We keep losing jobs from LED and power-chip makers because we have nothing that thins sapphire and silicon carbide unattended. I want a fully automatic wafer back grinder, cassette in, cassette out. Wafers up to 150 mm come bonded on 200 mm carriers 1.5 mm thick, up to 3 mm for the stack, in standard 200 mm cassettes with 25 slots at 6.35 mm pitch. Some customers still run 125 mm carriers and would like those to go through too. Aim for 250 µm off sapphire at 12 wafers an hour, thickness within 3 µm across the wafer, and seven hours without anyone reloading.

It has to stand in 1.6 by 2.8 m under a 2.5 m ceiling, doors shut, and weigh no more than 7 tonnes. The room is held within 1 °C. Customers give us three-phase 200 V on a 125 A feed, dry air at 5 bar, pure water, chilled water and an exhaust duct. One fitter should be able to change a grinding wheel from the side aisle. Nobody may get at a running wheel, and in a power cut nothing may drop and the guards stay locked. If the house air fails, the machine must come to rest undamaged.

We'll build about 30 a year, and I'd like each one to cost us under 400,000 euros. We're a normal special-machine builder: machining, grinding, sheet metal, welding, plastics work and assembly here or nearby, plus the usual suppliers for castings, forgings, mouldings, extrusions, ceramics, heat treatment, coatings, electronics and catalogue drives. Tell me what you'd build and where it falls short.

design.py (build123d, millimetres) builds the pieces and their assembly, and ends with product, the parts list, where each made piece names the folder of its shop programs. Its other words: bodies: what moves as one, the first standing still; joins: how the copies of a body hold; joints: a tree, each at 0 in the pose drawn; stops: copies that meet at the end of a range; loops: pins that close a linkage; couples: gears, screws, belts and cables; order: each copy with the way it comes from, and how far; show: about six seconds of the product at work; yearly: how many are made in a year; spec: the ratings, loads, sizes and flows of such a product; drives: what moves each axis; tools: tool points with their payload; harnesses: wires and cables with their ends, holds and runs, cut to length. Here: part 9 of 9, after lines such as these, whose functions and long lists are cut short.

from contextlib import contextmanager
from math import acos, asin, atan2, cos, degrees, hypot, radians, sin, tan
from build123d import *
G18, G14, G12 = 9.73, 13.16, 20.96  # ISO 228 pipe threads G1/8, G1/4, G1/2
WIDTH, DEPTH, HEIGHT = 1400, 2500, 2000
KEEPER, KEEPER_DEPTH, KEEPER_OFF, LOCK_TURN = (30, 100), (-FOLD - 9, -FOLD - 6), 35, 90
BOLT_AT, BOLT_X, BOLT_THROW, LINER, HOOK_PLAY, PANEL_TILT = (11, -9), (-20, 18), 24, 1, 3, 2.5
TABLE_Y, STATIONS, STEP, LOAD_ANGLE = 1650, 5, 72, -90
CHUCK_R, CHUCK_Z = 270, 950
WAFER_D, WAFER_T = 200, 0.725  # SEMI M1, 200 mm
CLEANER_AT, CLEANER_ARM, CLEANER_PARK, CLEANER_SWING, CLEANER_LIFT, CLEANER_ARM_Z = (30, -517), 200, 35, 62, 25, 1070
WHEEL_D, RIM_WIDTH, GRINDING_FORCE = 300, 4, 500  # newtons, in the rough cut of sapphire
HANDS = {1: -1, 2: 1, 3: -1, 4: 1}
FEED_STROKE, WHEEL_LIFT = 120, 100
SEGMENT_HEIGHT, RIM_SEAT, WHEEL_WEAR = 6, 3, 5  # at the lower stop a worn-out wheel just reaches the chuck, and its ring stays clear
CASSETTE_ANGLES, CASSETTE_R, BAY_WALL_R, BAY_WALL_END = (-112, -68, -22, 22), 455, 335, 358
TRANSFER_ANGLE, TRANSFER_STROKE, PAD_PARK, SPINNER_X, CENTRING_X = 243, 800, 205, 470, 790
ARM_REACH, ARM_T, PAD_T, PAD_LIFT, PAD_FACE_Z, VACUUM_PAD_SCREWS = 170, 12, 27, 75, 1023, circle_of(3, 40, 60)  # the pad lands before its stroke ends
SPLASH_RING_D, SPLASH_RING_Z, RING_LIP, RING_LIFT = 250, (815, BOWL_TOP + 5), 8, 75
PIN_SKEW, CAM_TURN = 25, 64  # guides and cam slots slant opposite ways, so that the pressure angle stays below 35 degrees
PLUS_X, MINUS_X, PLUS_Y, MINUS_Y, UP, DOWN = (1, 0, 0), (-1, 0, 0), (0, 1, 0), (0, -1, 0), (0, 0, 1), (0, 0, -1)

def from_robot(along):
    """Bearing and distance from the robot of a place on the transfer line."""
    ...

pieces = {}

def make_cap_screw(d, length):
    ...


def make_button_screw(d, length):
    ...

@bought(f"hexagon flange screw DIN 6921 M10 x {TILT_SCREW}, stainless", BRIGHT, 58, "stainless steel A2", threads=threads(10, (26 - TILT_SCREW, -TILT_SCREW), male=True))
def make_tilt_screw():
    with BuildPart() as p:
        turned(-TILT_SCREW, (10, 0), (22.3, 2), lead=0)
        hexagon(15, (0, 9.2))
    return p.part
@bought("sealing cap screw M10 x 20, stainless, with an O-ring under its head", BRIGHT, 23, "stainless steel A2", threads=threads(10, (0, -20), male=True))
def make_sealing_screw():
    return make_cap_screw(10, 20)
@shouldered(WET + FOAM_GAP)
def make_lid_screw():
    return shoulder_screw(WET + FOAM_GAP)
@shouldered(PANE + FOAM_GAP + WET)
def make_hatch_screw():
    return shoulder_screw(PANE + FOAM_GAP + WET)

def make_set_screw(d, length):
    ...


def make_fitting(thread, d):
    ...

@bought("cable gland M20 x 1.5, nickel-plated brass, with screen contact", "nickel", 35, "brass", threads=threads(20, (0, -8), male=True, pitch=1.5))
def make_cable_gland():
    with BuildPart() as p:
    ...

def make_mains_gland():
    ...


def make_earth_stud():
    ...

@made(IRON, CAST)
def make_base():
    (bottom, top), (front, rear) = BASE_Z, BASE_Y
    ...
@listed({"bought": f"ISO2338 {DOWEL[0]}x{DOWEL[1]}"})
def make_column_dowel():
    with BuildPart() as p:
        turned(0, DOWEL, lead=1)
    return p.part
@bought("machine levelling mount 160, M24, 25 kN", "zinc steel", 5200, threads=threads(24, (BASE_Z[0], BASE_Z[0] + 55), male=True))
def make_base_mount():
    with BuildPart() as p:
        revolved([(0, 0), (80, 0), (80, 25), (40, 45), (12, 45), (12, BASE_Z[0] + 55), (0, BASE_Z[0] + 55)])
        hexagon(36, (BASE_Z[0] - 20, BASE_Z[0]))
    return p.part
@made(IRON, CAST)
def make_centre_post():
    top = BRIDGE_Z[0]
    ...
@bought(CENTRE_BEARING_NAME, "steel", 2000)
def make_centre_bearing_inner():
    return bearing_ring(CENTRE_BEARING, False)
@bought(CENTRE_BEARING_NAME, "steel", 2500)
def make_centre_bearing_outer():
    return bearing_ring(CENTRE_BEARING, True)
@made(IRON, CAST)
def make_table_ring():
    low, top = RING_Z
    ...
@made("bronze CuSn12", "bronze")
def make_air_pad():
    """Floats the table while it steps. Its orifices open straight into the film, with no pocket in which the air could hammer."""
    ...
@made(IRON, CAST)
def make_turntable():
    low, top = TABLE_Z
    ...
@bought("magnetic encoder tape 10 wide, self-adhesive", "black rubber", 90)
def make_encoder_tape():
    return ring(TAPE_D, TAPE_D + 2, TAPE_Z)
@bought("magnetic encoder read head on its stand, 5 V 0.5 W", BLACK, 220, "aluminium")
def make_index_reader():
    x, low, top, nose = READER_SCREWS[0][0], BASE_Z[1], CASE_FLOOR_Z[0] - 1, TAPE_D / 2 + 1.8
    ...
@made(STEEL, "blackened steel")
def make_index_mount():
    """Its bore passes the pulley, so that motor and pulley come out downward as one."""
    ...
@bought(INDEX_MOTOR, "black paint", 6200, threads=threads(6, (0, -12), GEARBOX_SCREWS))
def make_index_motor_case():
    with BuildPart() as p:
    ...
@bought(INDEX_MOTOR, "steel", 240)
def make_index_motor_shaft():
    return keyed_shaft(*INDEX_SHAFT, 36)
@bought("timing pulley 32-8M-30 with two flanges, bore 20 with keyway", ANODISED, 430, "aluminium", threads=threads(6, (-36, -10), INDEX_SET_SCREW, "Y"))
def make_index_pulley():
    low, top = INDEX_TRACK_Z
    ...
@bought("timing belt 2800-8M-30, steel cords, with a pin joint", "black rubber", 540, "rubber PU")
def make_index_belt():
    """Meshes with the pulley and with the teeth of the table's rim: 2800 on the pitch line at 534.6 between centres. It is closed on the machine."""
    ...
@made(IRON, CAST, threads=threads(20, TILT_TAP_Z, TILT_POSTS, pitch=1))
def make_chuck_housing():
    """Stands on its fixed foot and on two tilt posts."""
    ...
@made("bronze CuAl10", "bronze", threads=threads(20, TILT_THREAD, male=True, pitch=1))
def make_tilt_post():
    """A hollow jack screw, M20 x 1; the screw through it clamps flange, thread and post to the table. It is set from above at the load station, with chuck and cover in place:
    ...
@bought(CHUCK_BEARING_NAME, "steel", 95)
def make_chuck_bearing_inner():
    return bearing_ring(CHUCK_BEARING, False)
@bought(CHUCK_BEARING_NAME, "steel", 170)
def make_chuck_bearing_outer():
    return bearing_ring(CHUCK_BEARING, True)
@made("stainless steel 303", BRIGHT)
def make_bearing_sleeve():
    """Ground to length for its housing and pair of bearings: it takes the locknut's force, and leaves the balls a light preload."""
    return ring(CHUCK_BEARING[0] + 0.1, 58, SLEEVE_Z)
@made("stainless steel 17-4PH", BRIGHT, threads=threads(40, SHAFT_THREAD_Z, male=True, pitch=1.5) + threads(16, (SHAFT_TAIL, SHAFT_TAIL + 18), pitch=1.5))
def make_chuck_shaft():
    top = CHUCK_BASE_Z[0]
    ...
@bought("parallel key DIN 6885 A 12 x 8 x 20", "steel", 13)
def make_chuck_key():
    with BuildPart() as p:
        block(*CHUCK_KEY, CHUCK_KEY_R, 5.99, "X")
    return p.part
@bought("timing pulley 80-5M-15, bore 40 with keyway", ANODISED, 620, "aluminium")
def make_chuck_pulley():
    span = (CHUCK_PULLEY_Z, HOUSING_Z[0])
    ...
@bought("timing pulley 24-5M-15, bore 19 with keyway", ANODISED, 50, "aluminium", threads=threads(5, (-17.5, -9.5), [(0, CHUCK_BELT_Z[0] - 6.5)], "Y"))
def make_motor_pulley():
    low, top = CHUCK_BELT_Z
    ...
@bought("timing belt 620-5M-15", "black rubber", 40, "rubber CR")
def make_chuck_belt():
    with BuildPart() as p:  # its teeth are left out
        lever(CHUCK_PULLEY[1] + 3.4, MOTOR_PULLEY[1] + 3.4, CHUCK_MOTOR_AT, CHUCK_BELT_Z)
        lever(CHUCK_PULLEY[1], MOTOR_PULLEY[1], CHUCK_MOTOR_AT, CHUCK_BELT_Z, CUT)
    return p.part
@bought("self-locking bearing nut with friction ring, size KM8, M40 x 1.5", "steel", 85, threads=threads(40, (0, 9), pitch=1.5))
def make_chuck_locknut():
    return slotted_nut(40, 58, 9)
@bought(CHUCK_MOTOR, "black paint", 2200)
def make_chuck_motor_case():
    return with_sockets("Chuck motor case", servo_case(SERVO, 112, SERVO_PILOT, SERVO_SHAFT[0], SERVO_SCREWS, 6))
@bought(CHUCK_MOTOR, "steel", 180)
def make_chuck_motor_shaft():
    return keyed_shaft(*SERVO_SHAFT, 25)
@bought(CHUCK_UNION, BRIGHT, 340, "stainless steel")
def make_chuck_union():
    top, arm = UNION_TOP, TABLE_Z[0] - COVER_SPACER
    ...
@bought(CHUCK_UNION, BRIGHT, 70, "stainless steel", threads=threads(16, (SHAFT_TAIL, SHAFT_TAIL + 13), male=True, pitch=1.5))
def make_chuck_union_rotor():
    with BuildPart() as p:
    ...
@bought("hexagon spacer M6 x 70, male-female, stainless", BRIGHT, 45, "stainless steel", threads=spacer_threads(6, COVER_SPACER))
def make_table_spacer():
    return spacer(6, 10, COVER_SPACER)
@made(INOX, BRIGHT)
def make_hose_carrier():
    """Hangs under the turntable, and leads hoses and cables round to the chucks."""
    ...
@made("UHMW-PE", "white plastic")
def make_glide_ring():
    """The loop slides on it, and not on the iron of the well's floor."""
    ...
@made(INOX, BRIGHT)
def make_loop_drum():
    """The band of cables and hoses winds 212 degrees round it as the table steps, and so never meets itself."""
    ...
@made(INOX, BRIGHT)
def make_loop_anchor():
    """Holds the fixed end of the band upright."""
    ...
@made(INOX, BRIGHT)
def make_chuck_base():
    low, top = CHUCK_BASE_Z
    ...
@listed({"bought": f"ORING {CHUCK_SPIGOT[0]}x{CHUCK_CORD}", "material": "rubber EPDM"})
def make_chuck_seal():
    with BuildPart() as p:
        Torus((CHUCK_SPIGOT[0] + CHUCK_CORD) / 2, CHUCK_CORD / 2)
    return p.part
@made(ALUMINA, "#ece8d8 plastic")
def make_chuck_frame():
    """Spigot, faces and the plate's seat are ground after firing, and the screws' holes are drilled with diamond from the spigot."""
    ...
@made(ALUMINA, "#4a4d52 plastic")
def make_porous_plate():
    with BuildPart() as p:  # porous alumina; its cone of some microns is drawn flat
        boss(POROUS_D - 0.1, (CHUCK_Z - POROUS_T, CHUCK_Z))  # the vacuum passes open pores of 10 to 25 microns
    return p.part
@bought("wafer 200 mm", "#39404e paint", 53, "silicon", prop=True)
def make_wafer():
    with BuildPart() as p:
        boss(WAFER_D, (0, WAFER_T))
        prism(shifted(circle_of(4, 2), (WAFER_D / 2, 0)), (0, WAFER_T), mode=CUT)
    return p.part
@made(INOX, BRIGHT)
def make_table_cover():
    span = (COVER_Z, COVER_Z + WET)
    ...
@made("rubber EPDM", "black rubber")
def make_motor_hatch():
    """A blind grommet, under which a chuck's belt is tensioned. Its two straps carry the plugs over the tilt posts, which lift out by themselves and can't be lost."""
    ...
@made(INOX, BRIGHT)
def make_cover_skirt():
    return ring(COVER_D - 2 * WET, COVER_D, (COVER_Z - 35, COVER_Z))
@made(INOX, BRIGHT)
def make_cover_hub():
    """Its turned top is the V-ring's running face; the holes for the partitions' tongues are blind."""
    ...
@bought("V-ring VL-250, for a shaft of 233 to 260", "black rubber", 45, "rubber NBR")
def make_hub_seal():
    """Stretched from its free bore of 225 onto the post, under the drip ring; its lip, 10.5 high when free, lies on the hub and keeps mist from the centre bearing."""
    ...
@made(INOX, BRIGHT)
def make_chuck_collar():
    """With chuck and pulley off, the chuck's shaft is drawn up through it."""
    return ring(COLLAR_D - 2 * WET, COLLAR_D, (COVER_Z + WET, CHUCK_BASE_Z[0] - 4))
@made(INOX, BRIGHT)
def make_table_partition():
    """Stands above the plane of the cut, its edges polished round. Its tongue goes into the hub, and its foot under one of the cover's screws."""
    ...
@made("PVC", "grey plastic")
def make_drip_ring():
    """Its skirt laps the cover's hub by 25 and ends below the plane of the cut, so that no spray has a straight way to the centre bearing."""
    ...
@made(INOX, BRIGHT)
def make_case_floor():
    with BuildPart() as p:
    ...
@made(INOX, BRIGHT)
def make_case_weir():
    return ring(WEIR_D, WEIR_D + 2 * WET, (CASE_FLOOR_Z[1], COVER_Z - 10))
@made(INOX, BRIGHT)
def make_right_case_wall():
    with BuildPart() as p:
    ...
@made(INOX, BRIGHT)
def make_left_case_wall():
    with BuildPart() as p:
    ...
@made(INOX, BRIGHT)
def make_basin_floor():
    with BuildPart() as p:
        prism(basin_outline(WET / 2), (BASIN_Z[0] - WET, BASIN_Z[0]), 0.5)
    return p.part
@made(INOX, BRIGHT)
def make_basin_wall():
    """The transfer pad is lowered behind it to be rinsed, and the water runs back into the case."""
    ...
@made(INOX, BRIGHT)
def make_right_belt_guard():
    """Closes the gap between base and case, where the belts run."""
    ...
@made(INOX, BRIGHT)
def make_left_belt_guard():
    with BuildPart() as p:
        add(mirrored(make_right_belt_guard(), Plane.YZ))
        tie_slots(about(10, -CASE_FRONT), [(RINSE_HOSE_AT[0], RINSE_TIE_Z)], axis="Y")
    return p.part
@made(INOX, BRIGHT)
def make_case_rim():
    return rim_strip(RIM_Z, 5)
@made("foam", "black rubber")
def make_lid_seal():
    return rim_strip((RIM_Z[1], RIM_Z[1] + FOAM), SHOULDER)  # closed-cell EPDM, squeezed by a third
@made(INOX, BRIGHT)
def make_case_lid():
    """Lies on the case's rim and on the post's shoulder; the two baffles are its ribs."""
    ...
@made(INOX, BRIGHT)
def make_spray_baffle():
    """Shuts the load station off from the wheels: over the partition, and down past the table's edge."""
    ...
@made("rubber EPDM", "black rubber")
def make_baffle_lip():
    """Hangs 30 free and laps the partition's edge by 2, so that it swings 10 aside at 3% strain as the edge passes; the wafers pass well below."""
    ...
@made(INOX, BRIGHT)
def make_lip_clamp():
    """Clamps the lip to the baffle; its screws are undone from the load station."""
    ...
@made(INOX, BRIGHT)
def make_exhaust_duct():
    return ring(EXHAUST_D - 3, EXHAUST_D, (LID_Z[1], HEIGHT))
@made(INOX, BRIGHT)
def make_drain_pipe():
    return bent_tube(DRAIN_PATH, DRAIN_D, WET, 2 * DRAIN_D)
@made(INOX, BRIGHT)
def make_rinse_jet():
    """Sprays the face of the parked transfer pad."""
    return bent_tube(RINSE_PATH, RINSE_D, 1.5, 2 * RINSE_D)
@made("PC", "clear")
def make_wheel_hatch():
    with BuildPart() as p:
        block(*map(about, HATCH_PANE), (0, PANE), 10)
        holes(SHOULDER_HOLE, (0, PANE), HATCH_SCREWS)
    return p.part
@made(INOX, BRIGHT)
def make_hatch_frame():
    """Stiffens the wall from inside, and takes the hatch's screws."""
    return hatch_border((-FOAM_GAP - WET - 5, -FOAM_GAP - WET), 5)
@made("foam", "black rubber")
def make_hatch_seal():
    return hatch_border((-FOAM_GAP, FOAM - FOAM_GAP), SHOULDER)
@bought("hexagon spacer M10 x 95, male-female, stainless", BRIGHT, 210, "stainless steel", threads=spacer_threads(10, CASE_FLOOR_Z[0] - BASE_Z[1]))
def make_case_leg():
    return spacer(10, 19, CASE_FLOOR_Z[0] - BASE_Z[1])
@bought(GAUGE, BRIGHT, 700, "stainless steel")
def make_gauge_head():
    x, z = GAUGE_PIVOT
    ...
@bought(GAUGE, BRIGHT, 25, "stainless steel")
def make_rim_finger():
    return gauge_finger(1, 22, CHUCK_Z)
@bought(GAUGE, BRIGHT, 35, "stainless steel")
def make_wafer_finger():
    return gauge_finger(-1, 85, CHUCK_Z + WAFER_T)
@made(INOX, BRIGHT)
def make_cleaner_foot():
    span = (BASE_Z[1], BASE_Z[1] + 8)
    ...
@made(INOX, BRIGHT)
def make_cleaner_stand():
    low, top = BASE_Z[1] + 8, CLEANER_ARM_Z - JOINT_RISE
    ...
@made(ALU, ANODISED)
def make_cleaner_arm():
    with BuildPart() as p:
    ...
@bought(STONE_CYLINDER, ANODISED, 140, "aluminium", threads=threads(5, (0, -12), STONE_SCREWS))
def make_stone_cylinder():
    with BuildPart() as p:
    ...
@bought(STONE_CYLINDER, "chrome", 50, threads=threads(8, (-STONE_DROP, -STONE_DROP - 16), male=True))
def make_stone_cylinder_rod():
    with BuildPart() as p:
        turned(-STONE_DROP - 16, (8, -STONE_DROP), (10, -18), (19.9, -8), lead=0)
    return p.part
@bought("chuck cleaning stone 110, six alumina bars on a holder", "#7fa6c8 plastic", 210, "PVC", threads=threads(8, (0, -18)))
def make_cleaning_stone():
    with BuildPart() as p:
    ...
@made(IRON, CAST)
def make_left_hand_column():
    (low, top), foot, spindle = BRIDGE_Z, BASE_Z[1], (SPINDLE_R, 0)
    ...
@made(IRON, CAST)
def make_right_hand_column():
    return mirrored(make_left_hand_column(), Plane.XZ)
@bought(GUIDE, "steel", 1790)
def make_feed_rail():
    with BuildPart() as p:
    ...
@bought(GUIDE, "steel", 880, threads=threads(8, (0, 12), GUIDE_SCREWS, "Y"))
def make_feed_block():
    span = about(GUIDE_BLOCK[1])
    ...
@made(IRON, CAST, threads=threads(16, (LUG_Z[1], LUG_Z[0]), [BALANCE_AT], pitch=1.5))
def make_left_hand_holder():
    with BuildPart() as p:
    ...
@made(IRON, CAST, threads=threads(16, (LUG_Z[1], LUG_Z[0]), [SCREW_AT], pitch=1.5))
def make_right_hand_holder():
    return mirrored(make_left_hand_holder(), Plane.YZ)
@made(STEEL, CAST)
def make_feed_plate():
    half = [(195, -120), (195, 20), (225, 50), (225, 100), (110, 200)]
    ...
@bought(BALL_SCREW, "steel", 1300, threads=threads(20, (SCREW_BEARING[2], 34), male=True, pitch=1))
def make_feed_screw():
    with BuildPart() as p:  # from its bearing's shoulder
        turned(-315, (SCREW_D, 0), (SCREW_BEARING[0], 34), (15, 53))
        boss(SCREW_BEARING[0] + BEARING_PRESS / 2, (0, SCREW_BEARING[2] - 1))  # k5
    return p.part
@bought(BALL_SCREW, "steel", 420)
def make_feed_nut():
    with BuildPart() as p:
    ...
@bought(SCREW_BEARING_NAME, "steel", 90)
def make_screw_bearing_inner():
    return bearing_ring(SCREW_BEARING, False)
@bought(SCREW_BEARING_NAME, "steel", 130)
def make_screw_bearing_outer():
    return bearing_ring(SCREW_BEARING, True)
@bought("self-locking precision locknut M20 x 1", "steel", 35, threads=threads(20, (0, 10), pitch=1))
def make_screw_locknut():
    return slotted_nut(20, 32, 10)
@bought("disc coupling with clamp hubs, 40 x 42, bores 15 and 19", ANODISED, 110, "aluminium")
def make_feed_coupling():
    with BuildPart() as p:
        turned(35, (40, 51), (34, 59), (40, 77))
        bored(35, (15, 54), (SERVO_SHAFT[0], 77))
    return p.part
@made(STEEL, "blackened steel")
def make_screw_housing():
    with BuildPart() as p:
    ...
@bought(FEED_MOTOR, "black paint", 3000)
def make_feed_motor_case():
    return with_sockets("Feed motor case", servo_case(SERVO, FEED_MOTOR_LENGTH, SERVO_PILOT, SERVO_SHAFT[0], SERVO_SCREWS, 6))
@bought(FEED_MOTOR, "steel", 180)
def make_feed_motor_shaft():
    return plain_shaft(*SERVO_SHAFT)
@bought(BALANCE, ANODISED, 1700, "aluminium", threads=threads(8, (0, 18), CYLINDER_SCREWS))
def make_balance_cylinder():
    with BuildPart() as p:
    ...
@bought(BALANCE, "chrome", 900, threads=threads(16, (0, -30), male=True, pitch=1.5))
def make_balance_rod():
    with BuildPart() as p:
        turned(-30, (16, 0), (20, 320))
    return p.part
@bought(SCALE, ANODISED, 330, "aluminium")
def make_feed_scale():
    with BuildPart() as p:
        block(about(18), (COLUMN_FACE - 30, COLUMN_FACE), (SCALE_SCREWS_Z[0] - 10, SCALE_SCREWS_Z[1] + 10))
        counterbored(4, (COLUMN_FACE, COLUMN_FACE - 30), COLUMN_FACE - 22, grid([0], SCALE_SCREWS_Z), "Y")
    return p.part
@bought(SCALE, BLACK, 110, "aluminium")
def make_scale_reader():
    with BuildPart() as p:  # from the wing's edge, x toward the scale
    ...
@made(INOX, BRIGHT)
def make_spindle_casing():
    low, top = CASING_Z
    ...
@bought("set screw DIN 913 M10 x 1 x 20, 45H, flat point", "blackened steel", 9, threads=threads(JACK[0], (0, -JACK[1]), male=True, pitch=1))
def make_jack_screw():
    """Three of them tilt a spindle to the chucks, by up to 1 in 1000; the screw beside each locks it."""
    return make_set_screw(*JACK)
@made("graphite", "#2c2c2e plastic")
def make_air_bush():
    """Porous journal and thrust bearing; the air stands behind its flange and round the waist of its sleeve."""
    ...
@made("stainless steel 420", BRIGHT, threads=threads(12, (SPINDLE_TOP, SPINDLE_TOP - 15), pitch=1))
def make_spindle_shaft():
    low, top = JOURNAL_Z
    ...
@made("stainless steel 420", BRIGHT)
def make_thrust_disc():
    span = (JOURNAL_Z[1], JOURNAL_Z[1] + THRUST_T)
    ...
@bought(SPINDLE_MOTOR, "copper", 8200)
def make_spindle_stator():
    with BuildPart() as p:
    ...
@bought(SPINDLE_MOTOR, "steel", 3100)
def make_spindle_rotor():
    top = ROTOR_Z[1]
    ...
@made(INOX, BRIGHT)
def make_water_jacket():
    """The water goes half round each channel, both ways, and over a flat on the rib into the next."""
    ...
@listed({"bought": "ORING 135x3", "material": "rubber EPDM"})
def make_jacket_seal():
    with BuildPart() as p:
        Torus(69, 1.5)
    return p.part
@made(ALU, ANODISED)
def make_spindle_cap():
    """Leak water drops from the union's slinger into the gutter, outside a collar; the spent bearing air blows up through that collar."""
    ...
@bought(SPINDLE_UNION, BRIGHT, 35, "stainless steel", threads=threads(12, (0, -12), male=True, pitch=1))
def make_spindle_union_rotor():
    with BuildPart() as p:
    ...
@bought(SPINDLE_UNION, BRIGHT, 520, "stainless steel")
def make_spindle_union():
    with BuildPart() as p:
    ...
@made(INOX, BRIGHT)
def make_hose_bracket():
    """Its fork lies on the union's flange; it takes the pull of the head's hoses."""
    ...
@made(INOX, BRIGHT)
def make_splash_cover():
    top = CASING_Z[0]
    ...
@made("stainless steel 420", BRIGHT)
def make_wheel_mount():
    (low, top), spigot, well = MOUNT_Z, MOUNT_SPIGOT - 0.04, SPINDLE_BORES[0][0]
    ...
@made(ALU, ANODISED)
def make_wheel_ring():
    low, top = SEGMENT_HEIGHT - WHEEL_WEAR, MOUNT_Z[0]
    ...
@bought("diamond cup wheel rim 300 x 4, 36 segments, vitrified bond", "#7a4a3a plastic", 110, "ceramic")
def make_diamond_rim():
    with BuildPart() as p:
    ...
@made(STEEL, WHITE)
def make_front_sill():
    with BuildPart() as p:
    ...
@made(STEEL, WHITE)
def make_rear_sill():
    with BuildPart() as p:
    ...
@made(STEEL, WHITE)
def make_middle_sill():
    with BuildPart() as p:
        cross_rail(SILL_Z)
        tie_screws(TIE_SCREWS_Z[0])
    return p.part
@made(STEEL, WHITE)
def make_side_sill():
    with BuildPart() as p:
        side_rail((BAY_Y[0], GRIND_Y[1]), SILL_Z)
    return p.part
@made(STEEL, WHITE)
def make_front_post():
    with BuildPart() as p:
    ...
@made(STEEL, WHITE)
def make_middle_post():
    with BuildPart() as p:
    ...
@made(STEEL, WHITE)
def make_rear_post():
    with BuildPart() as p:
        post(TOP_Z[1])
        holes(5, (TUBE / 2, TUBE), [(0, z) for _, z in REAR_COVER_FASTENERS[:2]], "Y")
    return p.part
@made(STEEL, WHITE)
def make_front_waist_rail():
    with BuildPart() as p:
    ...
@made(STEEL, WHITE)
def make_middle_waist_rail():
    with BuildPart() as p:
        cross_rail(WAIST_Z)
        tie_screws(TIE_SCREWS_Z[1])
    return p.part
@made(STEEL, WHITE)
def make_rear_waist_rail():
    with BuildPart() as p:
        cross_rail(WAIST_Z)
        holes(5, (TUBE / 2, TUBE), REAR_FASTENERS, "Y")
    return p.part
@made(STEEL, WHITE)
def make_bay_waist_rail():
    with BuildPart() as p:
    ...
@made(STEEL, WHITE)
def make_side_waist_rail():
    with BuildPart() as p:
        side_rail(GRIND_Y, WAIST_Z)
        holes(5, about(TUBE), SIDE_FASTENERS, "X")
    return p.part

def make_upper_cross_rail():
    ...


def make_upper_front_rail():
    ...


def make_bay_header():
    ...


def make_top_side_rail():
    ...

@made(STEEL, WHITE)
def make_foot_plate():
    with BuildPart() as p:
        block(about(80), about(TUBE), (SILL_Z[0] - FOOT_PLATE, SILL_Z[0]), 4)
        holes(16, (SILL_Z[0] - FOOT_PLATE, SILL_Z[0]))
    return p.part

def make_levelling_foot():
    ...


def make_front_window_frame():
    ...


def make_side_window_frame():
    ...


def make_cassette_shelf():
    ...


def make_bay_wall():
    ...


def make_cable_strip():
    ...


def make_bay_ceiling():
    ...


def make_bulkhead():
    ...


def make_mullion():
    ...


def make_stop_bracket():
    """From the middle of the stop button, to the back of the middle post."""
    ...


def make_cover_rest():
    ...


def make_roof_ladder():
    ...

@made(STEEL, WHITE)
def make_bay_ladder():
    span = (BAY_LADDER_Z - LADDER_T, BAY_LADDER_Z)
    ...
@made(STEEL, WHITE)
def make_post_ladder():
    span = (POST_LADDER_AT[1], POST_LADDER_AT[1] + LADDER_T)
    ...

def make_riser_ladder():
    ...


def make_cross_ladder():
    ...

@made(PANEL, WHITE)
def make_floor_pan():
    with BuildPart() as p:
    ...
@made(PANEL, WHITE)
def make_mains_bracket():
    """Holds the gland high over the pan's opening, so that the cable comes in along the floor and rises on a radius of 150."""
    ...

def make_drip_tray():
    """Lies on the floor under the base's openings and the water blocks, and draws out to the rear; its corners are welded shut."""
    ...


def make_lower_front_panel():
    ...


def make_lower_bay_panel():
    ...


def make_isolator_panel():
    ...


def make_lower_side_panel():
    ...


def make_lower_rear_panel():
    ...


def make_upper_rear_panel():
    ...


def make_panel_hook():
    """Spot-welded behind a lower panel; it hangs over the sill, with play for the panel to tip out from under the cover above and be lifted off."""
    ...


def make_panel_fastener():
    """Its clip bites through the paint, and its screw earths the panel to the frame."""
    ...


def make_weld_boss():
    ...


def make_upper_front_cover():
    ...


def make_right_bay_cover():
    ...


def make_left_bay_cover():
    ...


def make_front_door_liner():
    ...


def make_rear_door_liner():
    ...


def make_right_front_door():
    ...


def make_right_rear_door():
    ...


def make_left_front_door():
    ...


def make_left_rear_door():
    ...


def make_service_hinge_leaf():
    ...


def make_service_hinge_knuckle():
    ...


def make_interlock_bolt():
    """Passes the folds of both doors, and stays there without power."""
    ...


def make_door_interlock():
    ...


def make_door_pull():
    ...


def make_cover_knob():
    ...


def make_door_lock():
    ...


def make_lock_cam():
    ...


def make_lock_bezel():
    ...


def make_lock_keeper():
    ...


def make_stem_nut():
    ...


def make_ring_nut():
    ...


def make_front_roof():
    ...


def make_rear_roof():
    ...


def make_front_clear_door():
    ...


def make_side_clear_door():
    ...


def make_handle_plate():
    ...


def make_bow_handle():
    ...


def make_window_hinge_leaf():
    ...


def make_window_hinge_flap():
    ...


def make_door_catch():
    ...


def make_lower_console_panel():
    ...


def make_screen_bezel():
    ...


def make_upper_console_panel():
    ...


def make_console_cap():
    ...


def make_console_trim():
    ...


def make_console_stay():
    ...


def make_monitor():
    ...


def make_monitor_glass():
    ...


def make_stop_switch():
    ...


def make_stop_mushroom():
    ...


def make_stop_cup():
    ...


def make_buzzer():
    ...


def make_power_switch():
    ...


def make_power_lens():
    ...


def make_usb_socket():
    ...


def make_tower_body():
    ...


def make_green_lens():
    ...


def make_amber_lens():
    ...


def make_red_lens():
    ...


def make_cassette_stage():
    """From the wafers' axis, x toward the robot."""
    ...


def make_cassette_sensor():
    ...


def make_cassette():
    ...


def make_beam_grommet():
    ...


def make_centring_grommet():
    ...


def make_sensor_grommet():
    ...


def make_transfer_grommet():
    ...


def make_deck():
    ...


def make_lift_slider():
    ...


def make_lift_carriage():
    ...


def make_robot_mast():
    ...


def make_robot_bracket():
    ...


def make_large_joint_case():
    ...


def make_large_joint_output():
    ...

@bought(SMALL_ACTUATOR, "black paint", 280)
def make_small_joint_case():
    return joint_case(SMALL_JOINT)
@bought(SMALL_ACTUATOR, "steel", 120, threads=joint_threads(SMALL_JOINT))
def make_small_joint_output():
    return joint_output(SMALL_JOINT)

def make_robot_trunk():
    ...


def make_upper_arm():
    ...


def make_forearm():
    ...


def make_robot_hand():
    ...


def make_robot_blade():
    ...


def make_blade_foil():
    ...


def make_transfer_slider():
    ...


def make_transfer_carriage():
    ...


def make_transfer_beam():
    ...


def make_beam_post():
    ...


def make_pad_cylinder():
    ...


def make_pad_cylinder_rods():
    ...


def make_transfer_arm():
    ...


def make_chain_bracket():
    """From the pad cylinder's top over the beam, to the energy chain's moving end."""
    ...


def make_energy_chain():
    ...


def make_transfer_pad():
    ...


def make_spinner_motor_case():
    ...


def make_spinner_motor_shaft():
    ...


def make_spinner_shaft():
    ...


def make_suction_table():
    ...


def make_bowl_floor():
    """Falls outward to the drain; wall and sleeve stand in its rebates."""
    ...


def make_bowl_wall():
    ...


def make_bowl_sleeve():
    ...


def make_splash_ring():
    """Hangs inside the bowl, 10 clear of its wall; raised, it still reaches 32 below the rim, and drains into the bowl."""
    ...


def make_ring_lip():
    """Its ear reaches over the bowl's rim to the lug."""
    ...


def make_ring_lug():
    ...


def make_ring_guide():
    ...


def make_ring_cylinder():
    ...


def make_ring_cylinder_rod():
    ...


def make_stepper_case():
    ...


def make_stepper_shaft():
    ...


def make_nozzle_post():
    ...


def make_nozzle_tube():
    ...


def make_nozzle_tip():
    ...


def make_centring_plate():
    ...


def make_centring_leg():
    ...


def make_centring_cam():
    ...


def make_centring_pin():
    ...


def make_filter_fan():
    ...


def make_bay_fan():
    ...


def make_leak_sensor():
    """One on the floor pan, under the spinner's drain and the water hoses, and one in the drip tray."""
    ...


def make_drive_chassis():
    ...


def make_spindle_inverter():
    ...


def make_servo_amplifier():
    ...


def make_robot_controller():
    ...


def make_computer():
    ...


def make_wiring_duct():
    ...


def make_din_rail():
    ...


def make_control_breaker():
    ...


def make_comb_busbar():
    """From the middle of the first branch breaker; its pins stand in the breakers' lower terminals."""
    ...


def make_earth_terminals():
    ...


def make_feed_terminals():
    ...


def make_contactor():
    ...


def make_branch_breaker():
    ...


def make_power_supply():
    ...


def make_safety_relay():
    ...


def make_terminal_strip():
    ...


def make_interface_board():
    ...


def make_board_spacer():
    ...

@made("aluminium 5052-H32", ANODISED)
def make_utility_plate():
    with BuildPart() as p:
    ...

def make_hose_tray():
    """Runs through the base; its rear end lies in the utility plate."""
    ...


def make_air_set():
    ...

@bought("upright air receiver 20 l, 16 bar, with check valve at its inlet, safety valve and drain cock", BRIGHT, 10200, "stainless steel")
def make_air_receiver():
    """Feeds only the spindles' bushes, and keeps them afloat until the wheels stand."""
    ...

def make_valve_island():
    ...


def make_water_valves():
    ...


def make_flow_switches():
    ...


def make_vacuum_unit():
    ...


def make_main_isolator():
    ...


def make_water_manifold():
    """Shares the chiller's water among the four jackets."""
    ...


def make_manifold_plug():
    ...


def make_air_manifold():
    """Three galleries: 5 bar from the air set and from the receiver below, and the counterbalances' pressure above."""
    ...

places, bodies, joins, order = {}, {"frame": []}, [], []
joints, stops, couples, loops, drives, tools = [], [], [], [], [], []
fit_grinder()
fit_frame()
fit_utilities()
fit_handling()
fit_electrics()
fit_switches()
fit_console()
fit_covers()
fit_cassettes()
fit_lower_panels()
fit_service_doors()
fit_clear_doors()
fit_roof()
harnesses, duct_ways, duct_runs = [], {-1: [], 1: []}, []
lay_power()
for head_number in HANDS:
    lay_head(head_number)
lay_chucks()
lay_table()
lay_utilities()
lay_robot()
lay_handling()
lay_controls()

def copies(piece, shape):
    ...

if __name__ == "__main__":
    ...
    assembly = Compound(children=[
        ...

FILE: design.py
        *copies("Front window frame", make_front_window_frame()),  # Front window frame
        *copies("Side window frame", make_side_window_frame()),  # Side window frame
        *copies("Cassette shelf", make_cassette_shelf()),  # Cassette shelf
        *copies("Bay wall", make_bay_wall()),  # Bay wall
        *copies("Mullion", make_mullion()),  # Mullion
        *copies("Bay ceiling", make_bay_ceiling()),  # Bay ceiling
        *copies("Upper front rail", make_upper_front_rail()),  # Upper front rail
        *copies("Upper cross rail", make_upper_cross_rail()),  # Upper cross rail
        *copies("Bay header", make_bay_header()),  # Bay header
        *copies("Top side rail", make_top_side_rail()),  # Top side rail
        *copies("Bulkhead", make_bulkhead()),  # Bulkhead
        *copies("Roof ladder", make_roof_ladder()),  # Roof ladder
        *copies("Riser ladder", make_riser_ladder()),  # Riser ladder
        *copies("Cross ladder", make_cross_ladder()),  # Cross ladder
        *copies("Lock keeper", make_lock_keeper()),  # Lock keeper
        *copies("Stop bracket", make_stop_bracket()),  # Stop bracket
        *copies("Service hinge leaf", make_service_hinge_leaf()),  # Service hinge leaf
        *copies("Service hinge knuckle", make_service_hinge_knuckle()),  # Service hinge knuckle
        *copies("Levelling foot", make_levelling_foot()),  # Levelling foot
        *copies("Drip tray", make_drip_tray()),  # Drip tray
        *copies("Leak sensor", make_leak_sensor()),  # Leak sensor
        *copies("Hose tray", make_hose_tray()),  # Hose tray
        *copies("Air set", make_air_set()),  # Air set
        *copies("Water valves", make_water_valves()),  # Water valves
        *copies("Flow switches", make_flow_switches()),  # Flow switches
        *copies("Vacuum unit", make_vacuum_unit()),  # Vacuum unit
        *copies("Valve island", make_valve_island()),  # Valve island
        *copies("Air manifold", make_air_manifold()),  # Air manifold
        *copies("Water manifold", make_water_manifold()),  # Water manifold
        *copies("Manifold plug", make_manifold_plug()),  # Manifold plug
        *copies("Deck", make_deck()),  # Deck
        *copies("Beam grommet", make_beam_grommet()),  # Beam grommet
        *copies("Centring grommet", make_centring_grommet()),  # Centring grommet
        *copies("Sensor grommet", make_sensor_grommet()),  # Sensor grommet
        *copies("Transfer grommet", make_transfer_grommet()),  # Transfer grommet
        *copies("Robot mast", make_robot_mast()),  # Robot mast
        *copies("Lift slider", make_lift_slider()),  # Lift slider
        *copies("Lift carriage", make_lift_carriage()),  # Lift carriage
        *copies("Robot bracket", make_robot_bracket()),  # Robot bracket
        *copies("Large joint case", make_large_joint_case()),  # Large joint case
        *copies("Large joint output", make_large_joint_output()),  # Large joint output
        *copies("Robot trunk", make_robot_trunk()),  # Robot trunk
        *copies("Upper arm", make_upper_arm()),  # Upper arm
        *copies("Forearm", make_forearm()),  # Forearm
        *copies("Robot hand", make_robot_hand()),  # Robot hand
        *copies("Robot blade", make_robot_blade()),  # Robot blade
        *copies("Blade foil", make_blade_foil()),  # Blade foil
        *copies("Spinner motor case", make_spinner_motor_case()),  # Spinner motor case
        *copies("Spinner motor shaft", make_spinner_motor_shaft()),  # Spinner motor shaft
        *copies("Spinner shaft", make_spinner_shaft()),  # Spinner shaft
        *copies("Bowl floor", make_bowl_floor()),  # Bowl floor
        *copies("Bowl sleeve", make_bowl_sleeve()),  # Bowl sleeve
        *copies("Bowl wall", make_bowl_wall()),  # Bowl wall
        *copies("Suction table", make_suction_table()),  # Suction table
        *copies("Ring cylinder", make_ring_cylinder()),  # Ring cylinder
        *copies("Ring cylinder rod", make_ring_cylinder_rod()),  # Ring cylinder rod
        *copies("Ring guide", make_ring_guide()),  # Ring guide
        *copies("Splash ring", make_splash_ring()),  # Splash ring
        *copies("Ring lip", make_ring_lip()),  # Ring lip
        *copies("Ring lug", make_ring_lug()),  # Ring lug
        *copies("Stepper case", make_stepper_case()),  # Stepper case
        *copies("Stepper shaft", make_stepper_shaft()),  # Stepper shaft
        *copies("Nozzle post", make_nozzle_post()),  # Nozzle post
        *copies("Nozzle tube", make_nozzle_tube()),  # Nozzle tube
        *copies("Nozzle tip", make_nozzle_tip()),  # Nozzle tip
        *copies("Centring cam", make_centring_cam()),  # Centring cam
        *copies("Centring leg", make_centring_leg()),  # Centring leg
        *copies("Centring pin", make_centring_pin()),  # Centring pin
        *copies("Centring plate", make_centring_plate()),  # Centring plate
        *copies("Beam post", make_beam_post()),  # Beam post
        *copies("Transfer beam", make_transfer_beam()),  # Transfer beam
        *copies("Transfer slider", make_transfer_slider()),  # Transfer slider
        *copies("Transfer carriage", make_transfer_carriage()),  # Transfer carriage
        *copies("Pad cylinder", make_pad_cylinder()),  # Pad cylinder
        *copies("Pad cylinder rods", make_pad_cylinder_rods()),  # Pad cylinder rods
        *copies("Transfer arm", make_transfer_arm()),  # Transfer arm
        *copies("Transfer pad", make_transfer_pad()),  # Transfer pad
        *copies("Energy chain", make_energy_chain()),  # Energy chain
        *copies("Chain bracket", make_chain_bracket()),  # Chain bracket
        *copies("Filter fan", make_filter_fan()),  # Filter fan
        *copies("Cable strip", make_cable_strip()),  # Cable strip
        *copies("Bow handle", make_bow_handle()),  # Bow handle
        *copies("Drive chassis", make_drive_chassis()),  # Drive chassis
        *copies("Spindle inverter", make_spindle_inverter()),  # Spindle inverter
        *copies("Servo amplifier", make_servo_amplifier()),  # Servo amplifier
        *copies("Robot controller", make_robot_controller()),  # Robot controller
        *copies("Computer", make_computer()),  # Computer
        *copies("Wiring duct", make_wiring_duct()),  # Wiring duct
        *copies("Din rail", make_din_rail()),  # Din rail
        *copies("Control breaker", make_control_breaker()),  # Control breaker
        *copies("Feed terminals", make_feed_terminals()),  # Feed terminals
        *copies("Contactor", make_contactor()),  # Contactor
        *copies("Branch breaker", make_branch_breaker()),  # Branch breaker
        *copies("Power supply", make_power_supply()),  # Power supply
        *copies("Terminal strip", make_terminal_strip()),  # Terminal strip
        *copies("Earth terminals", make_earth_terminals()),  # Earth terminals
        *copies("Safety relay", make_safety_relay()),  # Safety relay
        *copies("Comb busbar", make_comb_busbar()),  # Comb busbar
        *copies("Board spacer", make_board_spacer()),  # Board spacer

        *copies("Interface board", make_interface_board()),  # Interface board
        *copies("Earth stud", make_earth_stud()),  # Earth stud
        *copies("Main isolator", make_main_isolator()),  # Main isolator
        *copies("Mains gland", make_mains_gland()),  # Mains gland
        *copies("Bay fan", make_bay_fan()),  # Bay fan
        *copies("Stop cup", make_stop_cup()),  # Stop cup
        *copies("Stop switch", make_stop_switch()),  # Stop switch
        *copies("Stop mushroom", make_stop_mushroom()),  # Stop mushroom
        *copies("Ring nut", make_ring_nut()),  # Ring nut
        *copies("Door interlock", make_door_interlock()),  # Door interlock
        *copies("Interlock bolt", make_interlock_bolt()),  # Interlock bolt
        *copies("Cassette sensor", make_cassette_sensor()),  # Cassette sensor
        *copies("Door catch", make_door_catch()),  # Door catch
        *copies("Console trim", make_console_trim()),  # Console trim
        *copies("Lower console panel", make_lower_console_panel()),  # Lower console panel
        *copies("Console stay", make_console_stay()),  # Console stay
        *copies("Screen bezel", make_screen_bezel()),  # Screen bezel
        *copies("Weld boss", make_weld_boss()),  # Weld boss
        *copies("Upper console panel", make_upper_console_panel()),  # Upper console panel
        *copies("Console cap", make_console_cap()),  # Console cap
        *copies("Monitor", make_monitor()),  # Monitor
        *copies("Monitor glass", make_monitor_glass()),  # Monitor glass
        *copies("Buzzer", make_buzzer()),  # Buzzer
        *copies("Stem nut", make_stem_nut()),  # Stem nut
        *copies("Power switch", make_power_switch()),  # Power switch
        *copies("Power lens", make_power_lens()),  # Power lens
        *copies("Usb socket", make_usb_socket()),  # Usb socket
        *copies("Upper front cover", make_upper_front_cover()),  # Upper front cover
        *copies("Right bay cover", make_right_bay_cover()),  # Right bay cover
        *copies("Door lock", make_door_lock()),  # Door lock
        *copies("Lock cam", make_lock_cam()),  # Lock cam
        *copies("Lock bezel", make_lock_bezel()),  # Lock bezel
        *copies("Cover knob", make_cover_knob()),  # Cover knob
        *copies("Left bay cover", make_left_bay_cover()),  # Left bay cover
        *copies("Panel fastener", make_panel_fastener()),  # Panel fastener
        *copies("Upper rear panel", make_upper_rear_panel()),  # Upper rear panel
        *copies("Cassette stage", make_cassette_stage()),  # Cassette stage
        *copies("Cassette", make_cassette()),  # Cassette
        *copies("Lower front panel", make_lower_front_panel()),  # Lower front panel
        *copies("Panel hook", make_panel_hook()),  # Panel hook
        *copies("Cover rest", make_cover_rest()),  # Cover rest
        *copies("Lower rear panel", make_lower_rear_panel()),  # Lower rear panel
        *copies("Lower bay panel", make_lower_bay_panel()),  # Lower bay panel
        *copies("Isolator panel", make_isolator_panel()),  # Isolator panel
        *copies("Lower side panel", make_lower_side_panel()),  # Lower side panel
        *copies("Left front door", make_left_front_door()),  # Left front door
        *copies("Front door liner", make_front_door_liner()),  # Front door liner
        *copies("Door pull", make_door_pull()),  # Door pull
        *copies("Left rear door", make_left_rear_door()),  # Left rear door
        *copies("Rear door liner", make_rear_door_liner()),  # Rear door liner
        *copies("Right front door", make_right_front_door()),  # Right front door
        *copies("Right rear door", make_right_rear_door()),  # Right rear door
        *copies("Window hinge leaf", make_window_hinge_leaf()),  # Window hinge leaf
        *copies("Window hinge flap", make_window_hinge_flap()),  # Window hinge flap
        *copies("Front clear door", make_front_clear_door()),  # Front clear door
        *copies("Handle plate", make_handle_plate()),  # Handle plate
        *copies("Side clear door", make_side_clear_door()),  # Side clear door
        *copies("Front roof", make_front_roof()),  # Front roof
        *copies("Rear roof", make_rear_roof()),  # Rear roof
        *copies("Tower body", make_tower_body()),  # Tower body
        *copies("Green lens", make_green_lens()),  # Green lens
        *copies("Amber lens", make_amber_lens()),  # Amber lens
        *copies("Red lens", make_red_lens()),  # Red lens
        *copies("Button screw M3x8", make_button_screw(3, 8)),  # Button screw M3x8
        *copies("Button screw M4x8", make_button_screw(4, 8)),  # Button screw M4x8
        *copies("Button screw M4x10", make_button_screw(4, 10)),  # Button screw M4x10
        *copies("Button screw M4x16", make_button_screw(4, 16)),  # Button screw M4x16
        *copies("Button screw M5x8", make_button_screw(5, 8)),  # Button screw M5x8
        *copies("Button screw M5x10", make_button_screw(5, 10)),  # Button screw M5x10
        *copies("Button screw M5x16", make_button_screw(5, 16)),  # Button screw M5x16
        *copies("Button screw M6x10", make_button_screw(6, 10)),  # Button screw M6x10
        *copies("Cap screw M3x12", make_cap_screw(3, 12)),  # Cap screw M3x12
        *copies("Cap screw M4x12", make_cap_screw(4, 12)),  # Cap screw M4x12
        *copies("Cap screw M4x16", make_cap_screw(4, 16)),  # Cap screw M4x16
        *copies("Cap screw M4x20", make_cap_screw(4, 20)),  # Cap screw M4x20
        *copies("Cap screw M4x30", make_cap_screw(4, 30)),  # Cap screw M4x30
        *copies("Cap screw M5x10", make_cap_screw(5, 10)),  # Cap screw M5x10
        *copies("Cap screw M5x12", make_cap_screw(5, 12)),  # Cap screw M5x12
        *copies("Cap screw M5x16", make_cap_screw(5, 16)),  # Cap screw M5x16
        *copies("Cap screw M5x20", make_cap_screw(5, 20)),  # Cap screw M5x20
        *copies("Cap screw M5x25", make_cap_screw(5, 25)),  # Cap screw M5x25
        *copies("Cap screw M5x30", make_cap_screw(5, 30)),  # Cap screw M5x30
        *copies("Cap screw M5x35", make_cap_screw(5, 35)),  # Cap screw M5x35
        *copies("Cap screw M5x40", make_cap_screw(5, 40)),  # Cap screw M5x40
        *copies("Cap screw M6x12", make_cap_screw(6, 12)),  # Cap screw M6x12
        *copies("Cap screw M6x16", make_cap_screw(6, 16)),  # Cap screw M6x16
        *copies("Cap screw M6x20", make_cap_screw(6, 20)),  # Cap screw M6x20
        *copies("Cap screw M6x25", make_cap_screw(6, 25)),  # Cap screw M6x25
        *copies("Cap screw M6x35", make_cap_screw(6, 35)),  # Cap screw M6x35
        *copies("Cap screw M8x20", make_cap_screw(8, 20)),  # Cap screw M8x20
        *copies("Cap screw M8x25", make_cap_screw(8, 25)),  # Cap screw M8x25
        *copies("Cap screw M8x30", make_cap_screw(8, 30)),  # Cap screw M8x30
        *copies("Cap screw M8x35", make_cap_screw(8, 35)),  # Cap screw M8x35
        *copies("Cap screw M8x40", make_cap_screw(8, 40)),  # Cap screw M8x40
        *copies("Cap screw M8x90", make_cap_screw(8, 90)),  # Cap screw M8x90
        *copies("Cap screw M10x25", make_cap_screw(10, 25)),  # Cap screw M10x25
        *copies("Cap screw M10x35", make_cap_screw(10, 35)),  # Cap screw M10x35
        *copies("Cap screw M12x45", make_cap_screw(12, 45)),  # Cap screw M12x45
        *copies("Cap screw M12x65", make_cap_screw(12, 65)),  # Cap screw M12x65
        *copies("Cap screw M16x60", make_cap_screw(16, 60)),  # Cap screw M16x60
        *copies("Cap screw M16x70", make_cap_screw(16, 70)),  # Cap screw M16x70
        *copies("Set screw M5x6", make_set_screw(5, 6)),  # Set screw M5x6
        *copies("Set screw M5x8", make_set_screw(5, 8)),  # Set screw M5x8
        *copies("Set screw M6x10", make_set_screw(6, 10)),  # Set screw M6x10
        *copies("Fitting G12x8", make_fitting(G12, 8)),  # Fitting G12x8
        *copies("Fitting G12x12", make_fitting(G12, 12)),  # Fitting G12x12
        *copies("Fitting G12x16", make_fitting(G12, 16)),  # Fitting G12x16
        *copies("Fitting G14x6", make_fitting(G14, 6)),  # Fitting G14x6
        *copies("Fitting G14x8", make_fitting(G14, 8)),  # Fitting G14x8
        *copies("Fitting G18x4", make_fitting(G18, 4)),  # Fitting G18x4
        *copies("Fitting G18x6", make_fitting(G18, 6)),  # Fitting G18x6
        *copies("Fitting G18x8", make_fitting(G18, 8)),  # Fitting G18x8
        *copies("Fitting M5x4", make_fitting(5, 4)),  # Fitting M5x4
        *copies("Fitting M7x4", make_fitting(7, 4)),  # Fitting M7x4
    ])

product = {
    "name": "Four-spindle wafer back grinder", "yearly": 30, "pieces": pieces, "bodies": bodies, "joins": joins, "joints": joints, "stops": stops, "couples": couples, "loops": loops,
    "drives": drives, "tools": tools, "harnesses": harnesses, "order": order,
    "show": [
        {"move": {"right bolt": BOLT_THROW, "right lock": LOCK_TURN}, "seconds": 0.3},
        {"move": {door: 100 for door in ("front door 1", "front door 2", "right front door", "right rear door")}, "seconds": 1},
        {"move": {"robot lift": 60}, "seconds": 0.4},
        {"move": {"robot turn": from_robot(CENTRING_X)[0] - CASSETTE_ANGLES[0], "transfer": -PAD_PARK}, "seconds": 1},
        {"move": {"shoulder": -60, "elbow": 120, "wrist": -60, "pad lift": CHUCK_Z + 1 - PAD_FACE_Z}, "seconds": 0.7},
        {"move": {"shoulder": 0, "elbow": 0, "wrist": 0, "pad lift": 0, "centring": CAM_TURN / 2}, "seconds": 0.7},
        {"move": {"index": STEP, "transfer": CENTRING_X - PAD_PARK, "centring": 0}, "seconds": 1},
        {"move": {**{f"feed {k}": WHEEL_WEAR + 0.8 - WHEEL_LIFT for k in HANDS}, **{f"spindle {k}": 720 for k in HANDS}, "cleaner swing": CLEANER_SWING, "splash ring": RING_LIFT}, "seconds": 1},
        {"move": {**{f"spindle {k}": 2880 for k in HANDS}, **{f"chuck {k + 1}": 360 for k in range(STATIONS)}, "spinner": 1440}, "seconds": 1.5, "steady": True},
        {"move": {**{f"feed {k}": 0 for k in HANDS}, "cleaner swing": 0, "splash ring": 0}, "seconds": 0.7},
    ],
    "spec": {
        "size": [WIDTH, DEPTH, None], "grams": 6_000_000,
        "volts": 200, "watts": 37_000, "wafer": WAFER_D, "rpm": 4000, "bar": 5,
        "mates": [["Chuck frame-3", "wafer chuck 200"], ["Cassette-1", "wafer slots 200"]],
        "loads": [{"on": "Porous plate-2", "newtons": GRINDING_FORCE, "way": list(DOWN)}, {"on": "Wheel ring-1", "newtons": GRINDING_FORCE, "way": list(UP)}],
        "work": [{"drive": "feed 1", "by": "motor", "out": "feed 1", "travel": FEED_STROKE, "newtons": GRINDING_FORCE, "rated": 2700}],
    },
}
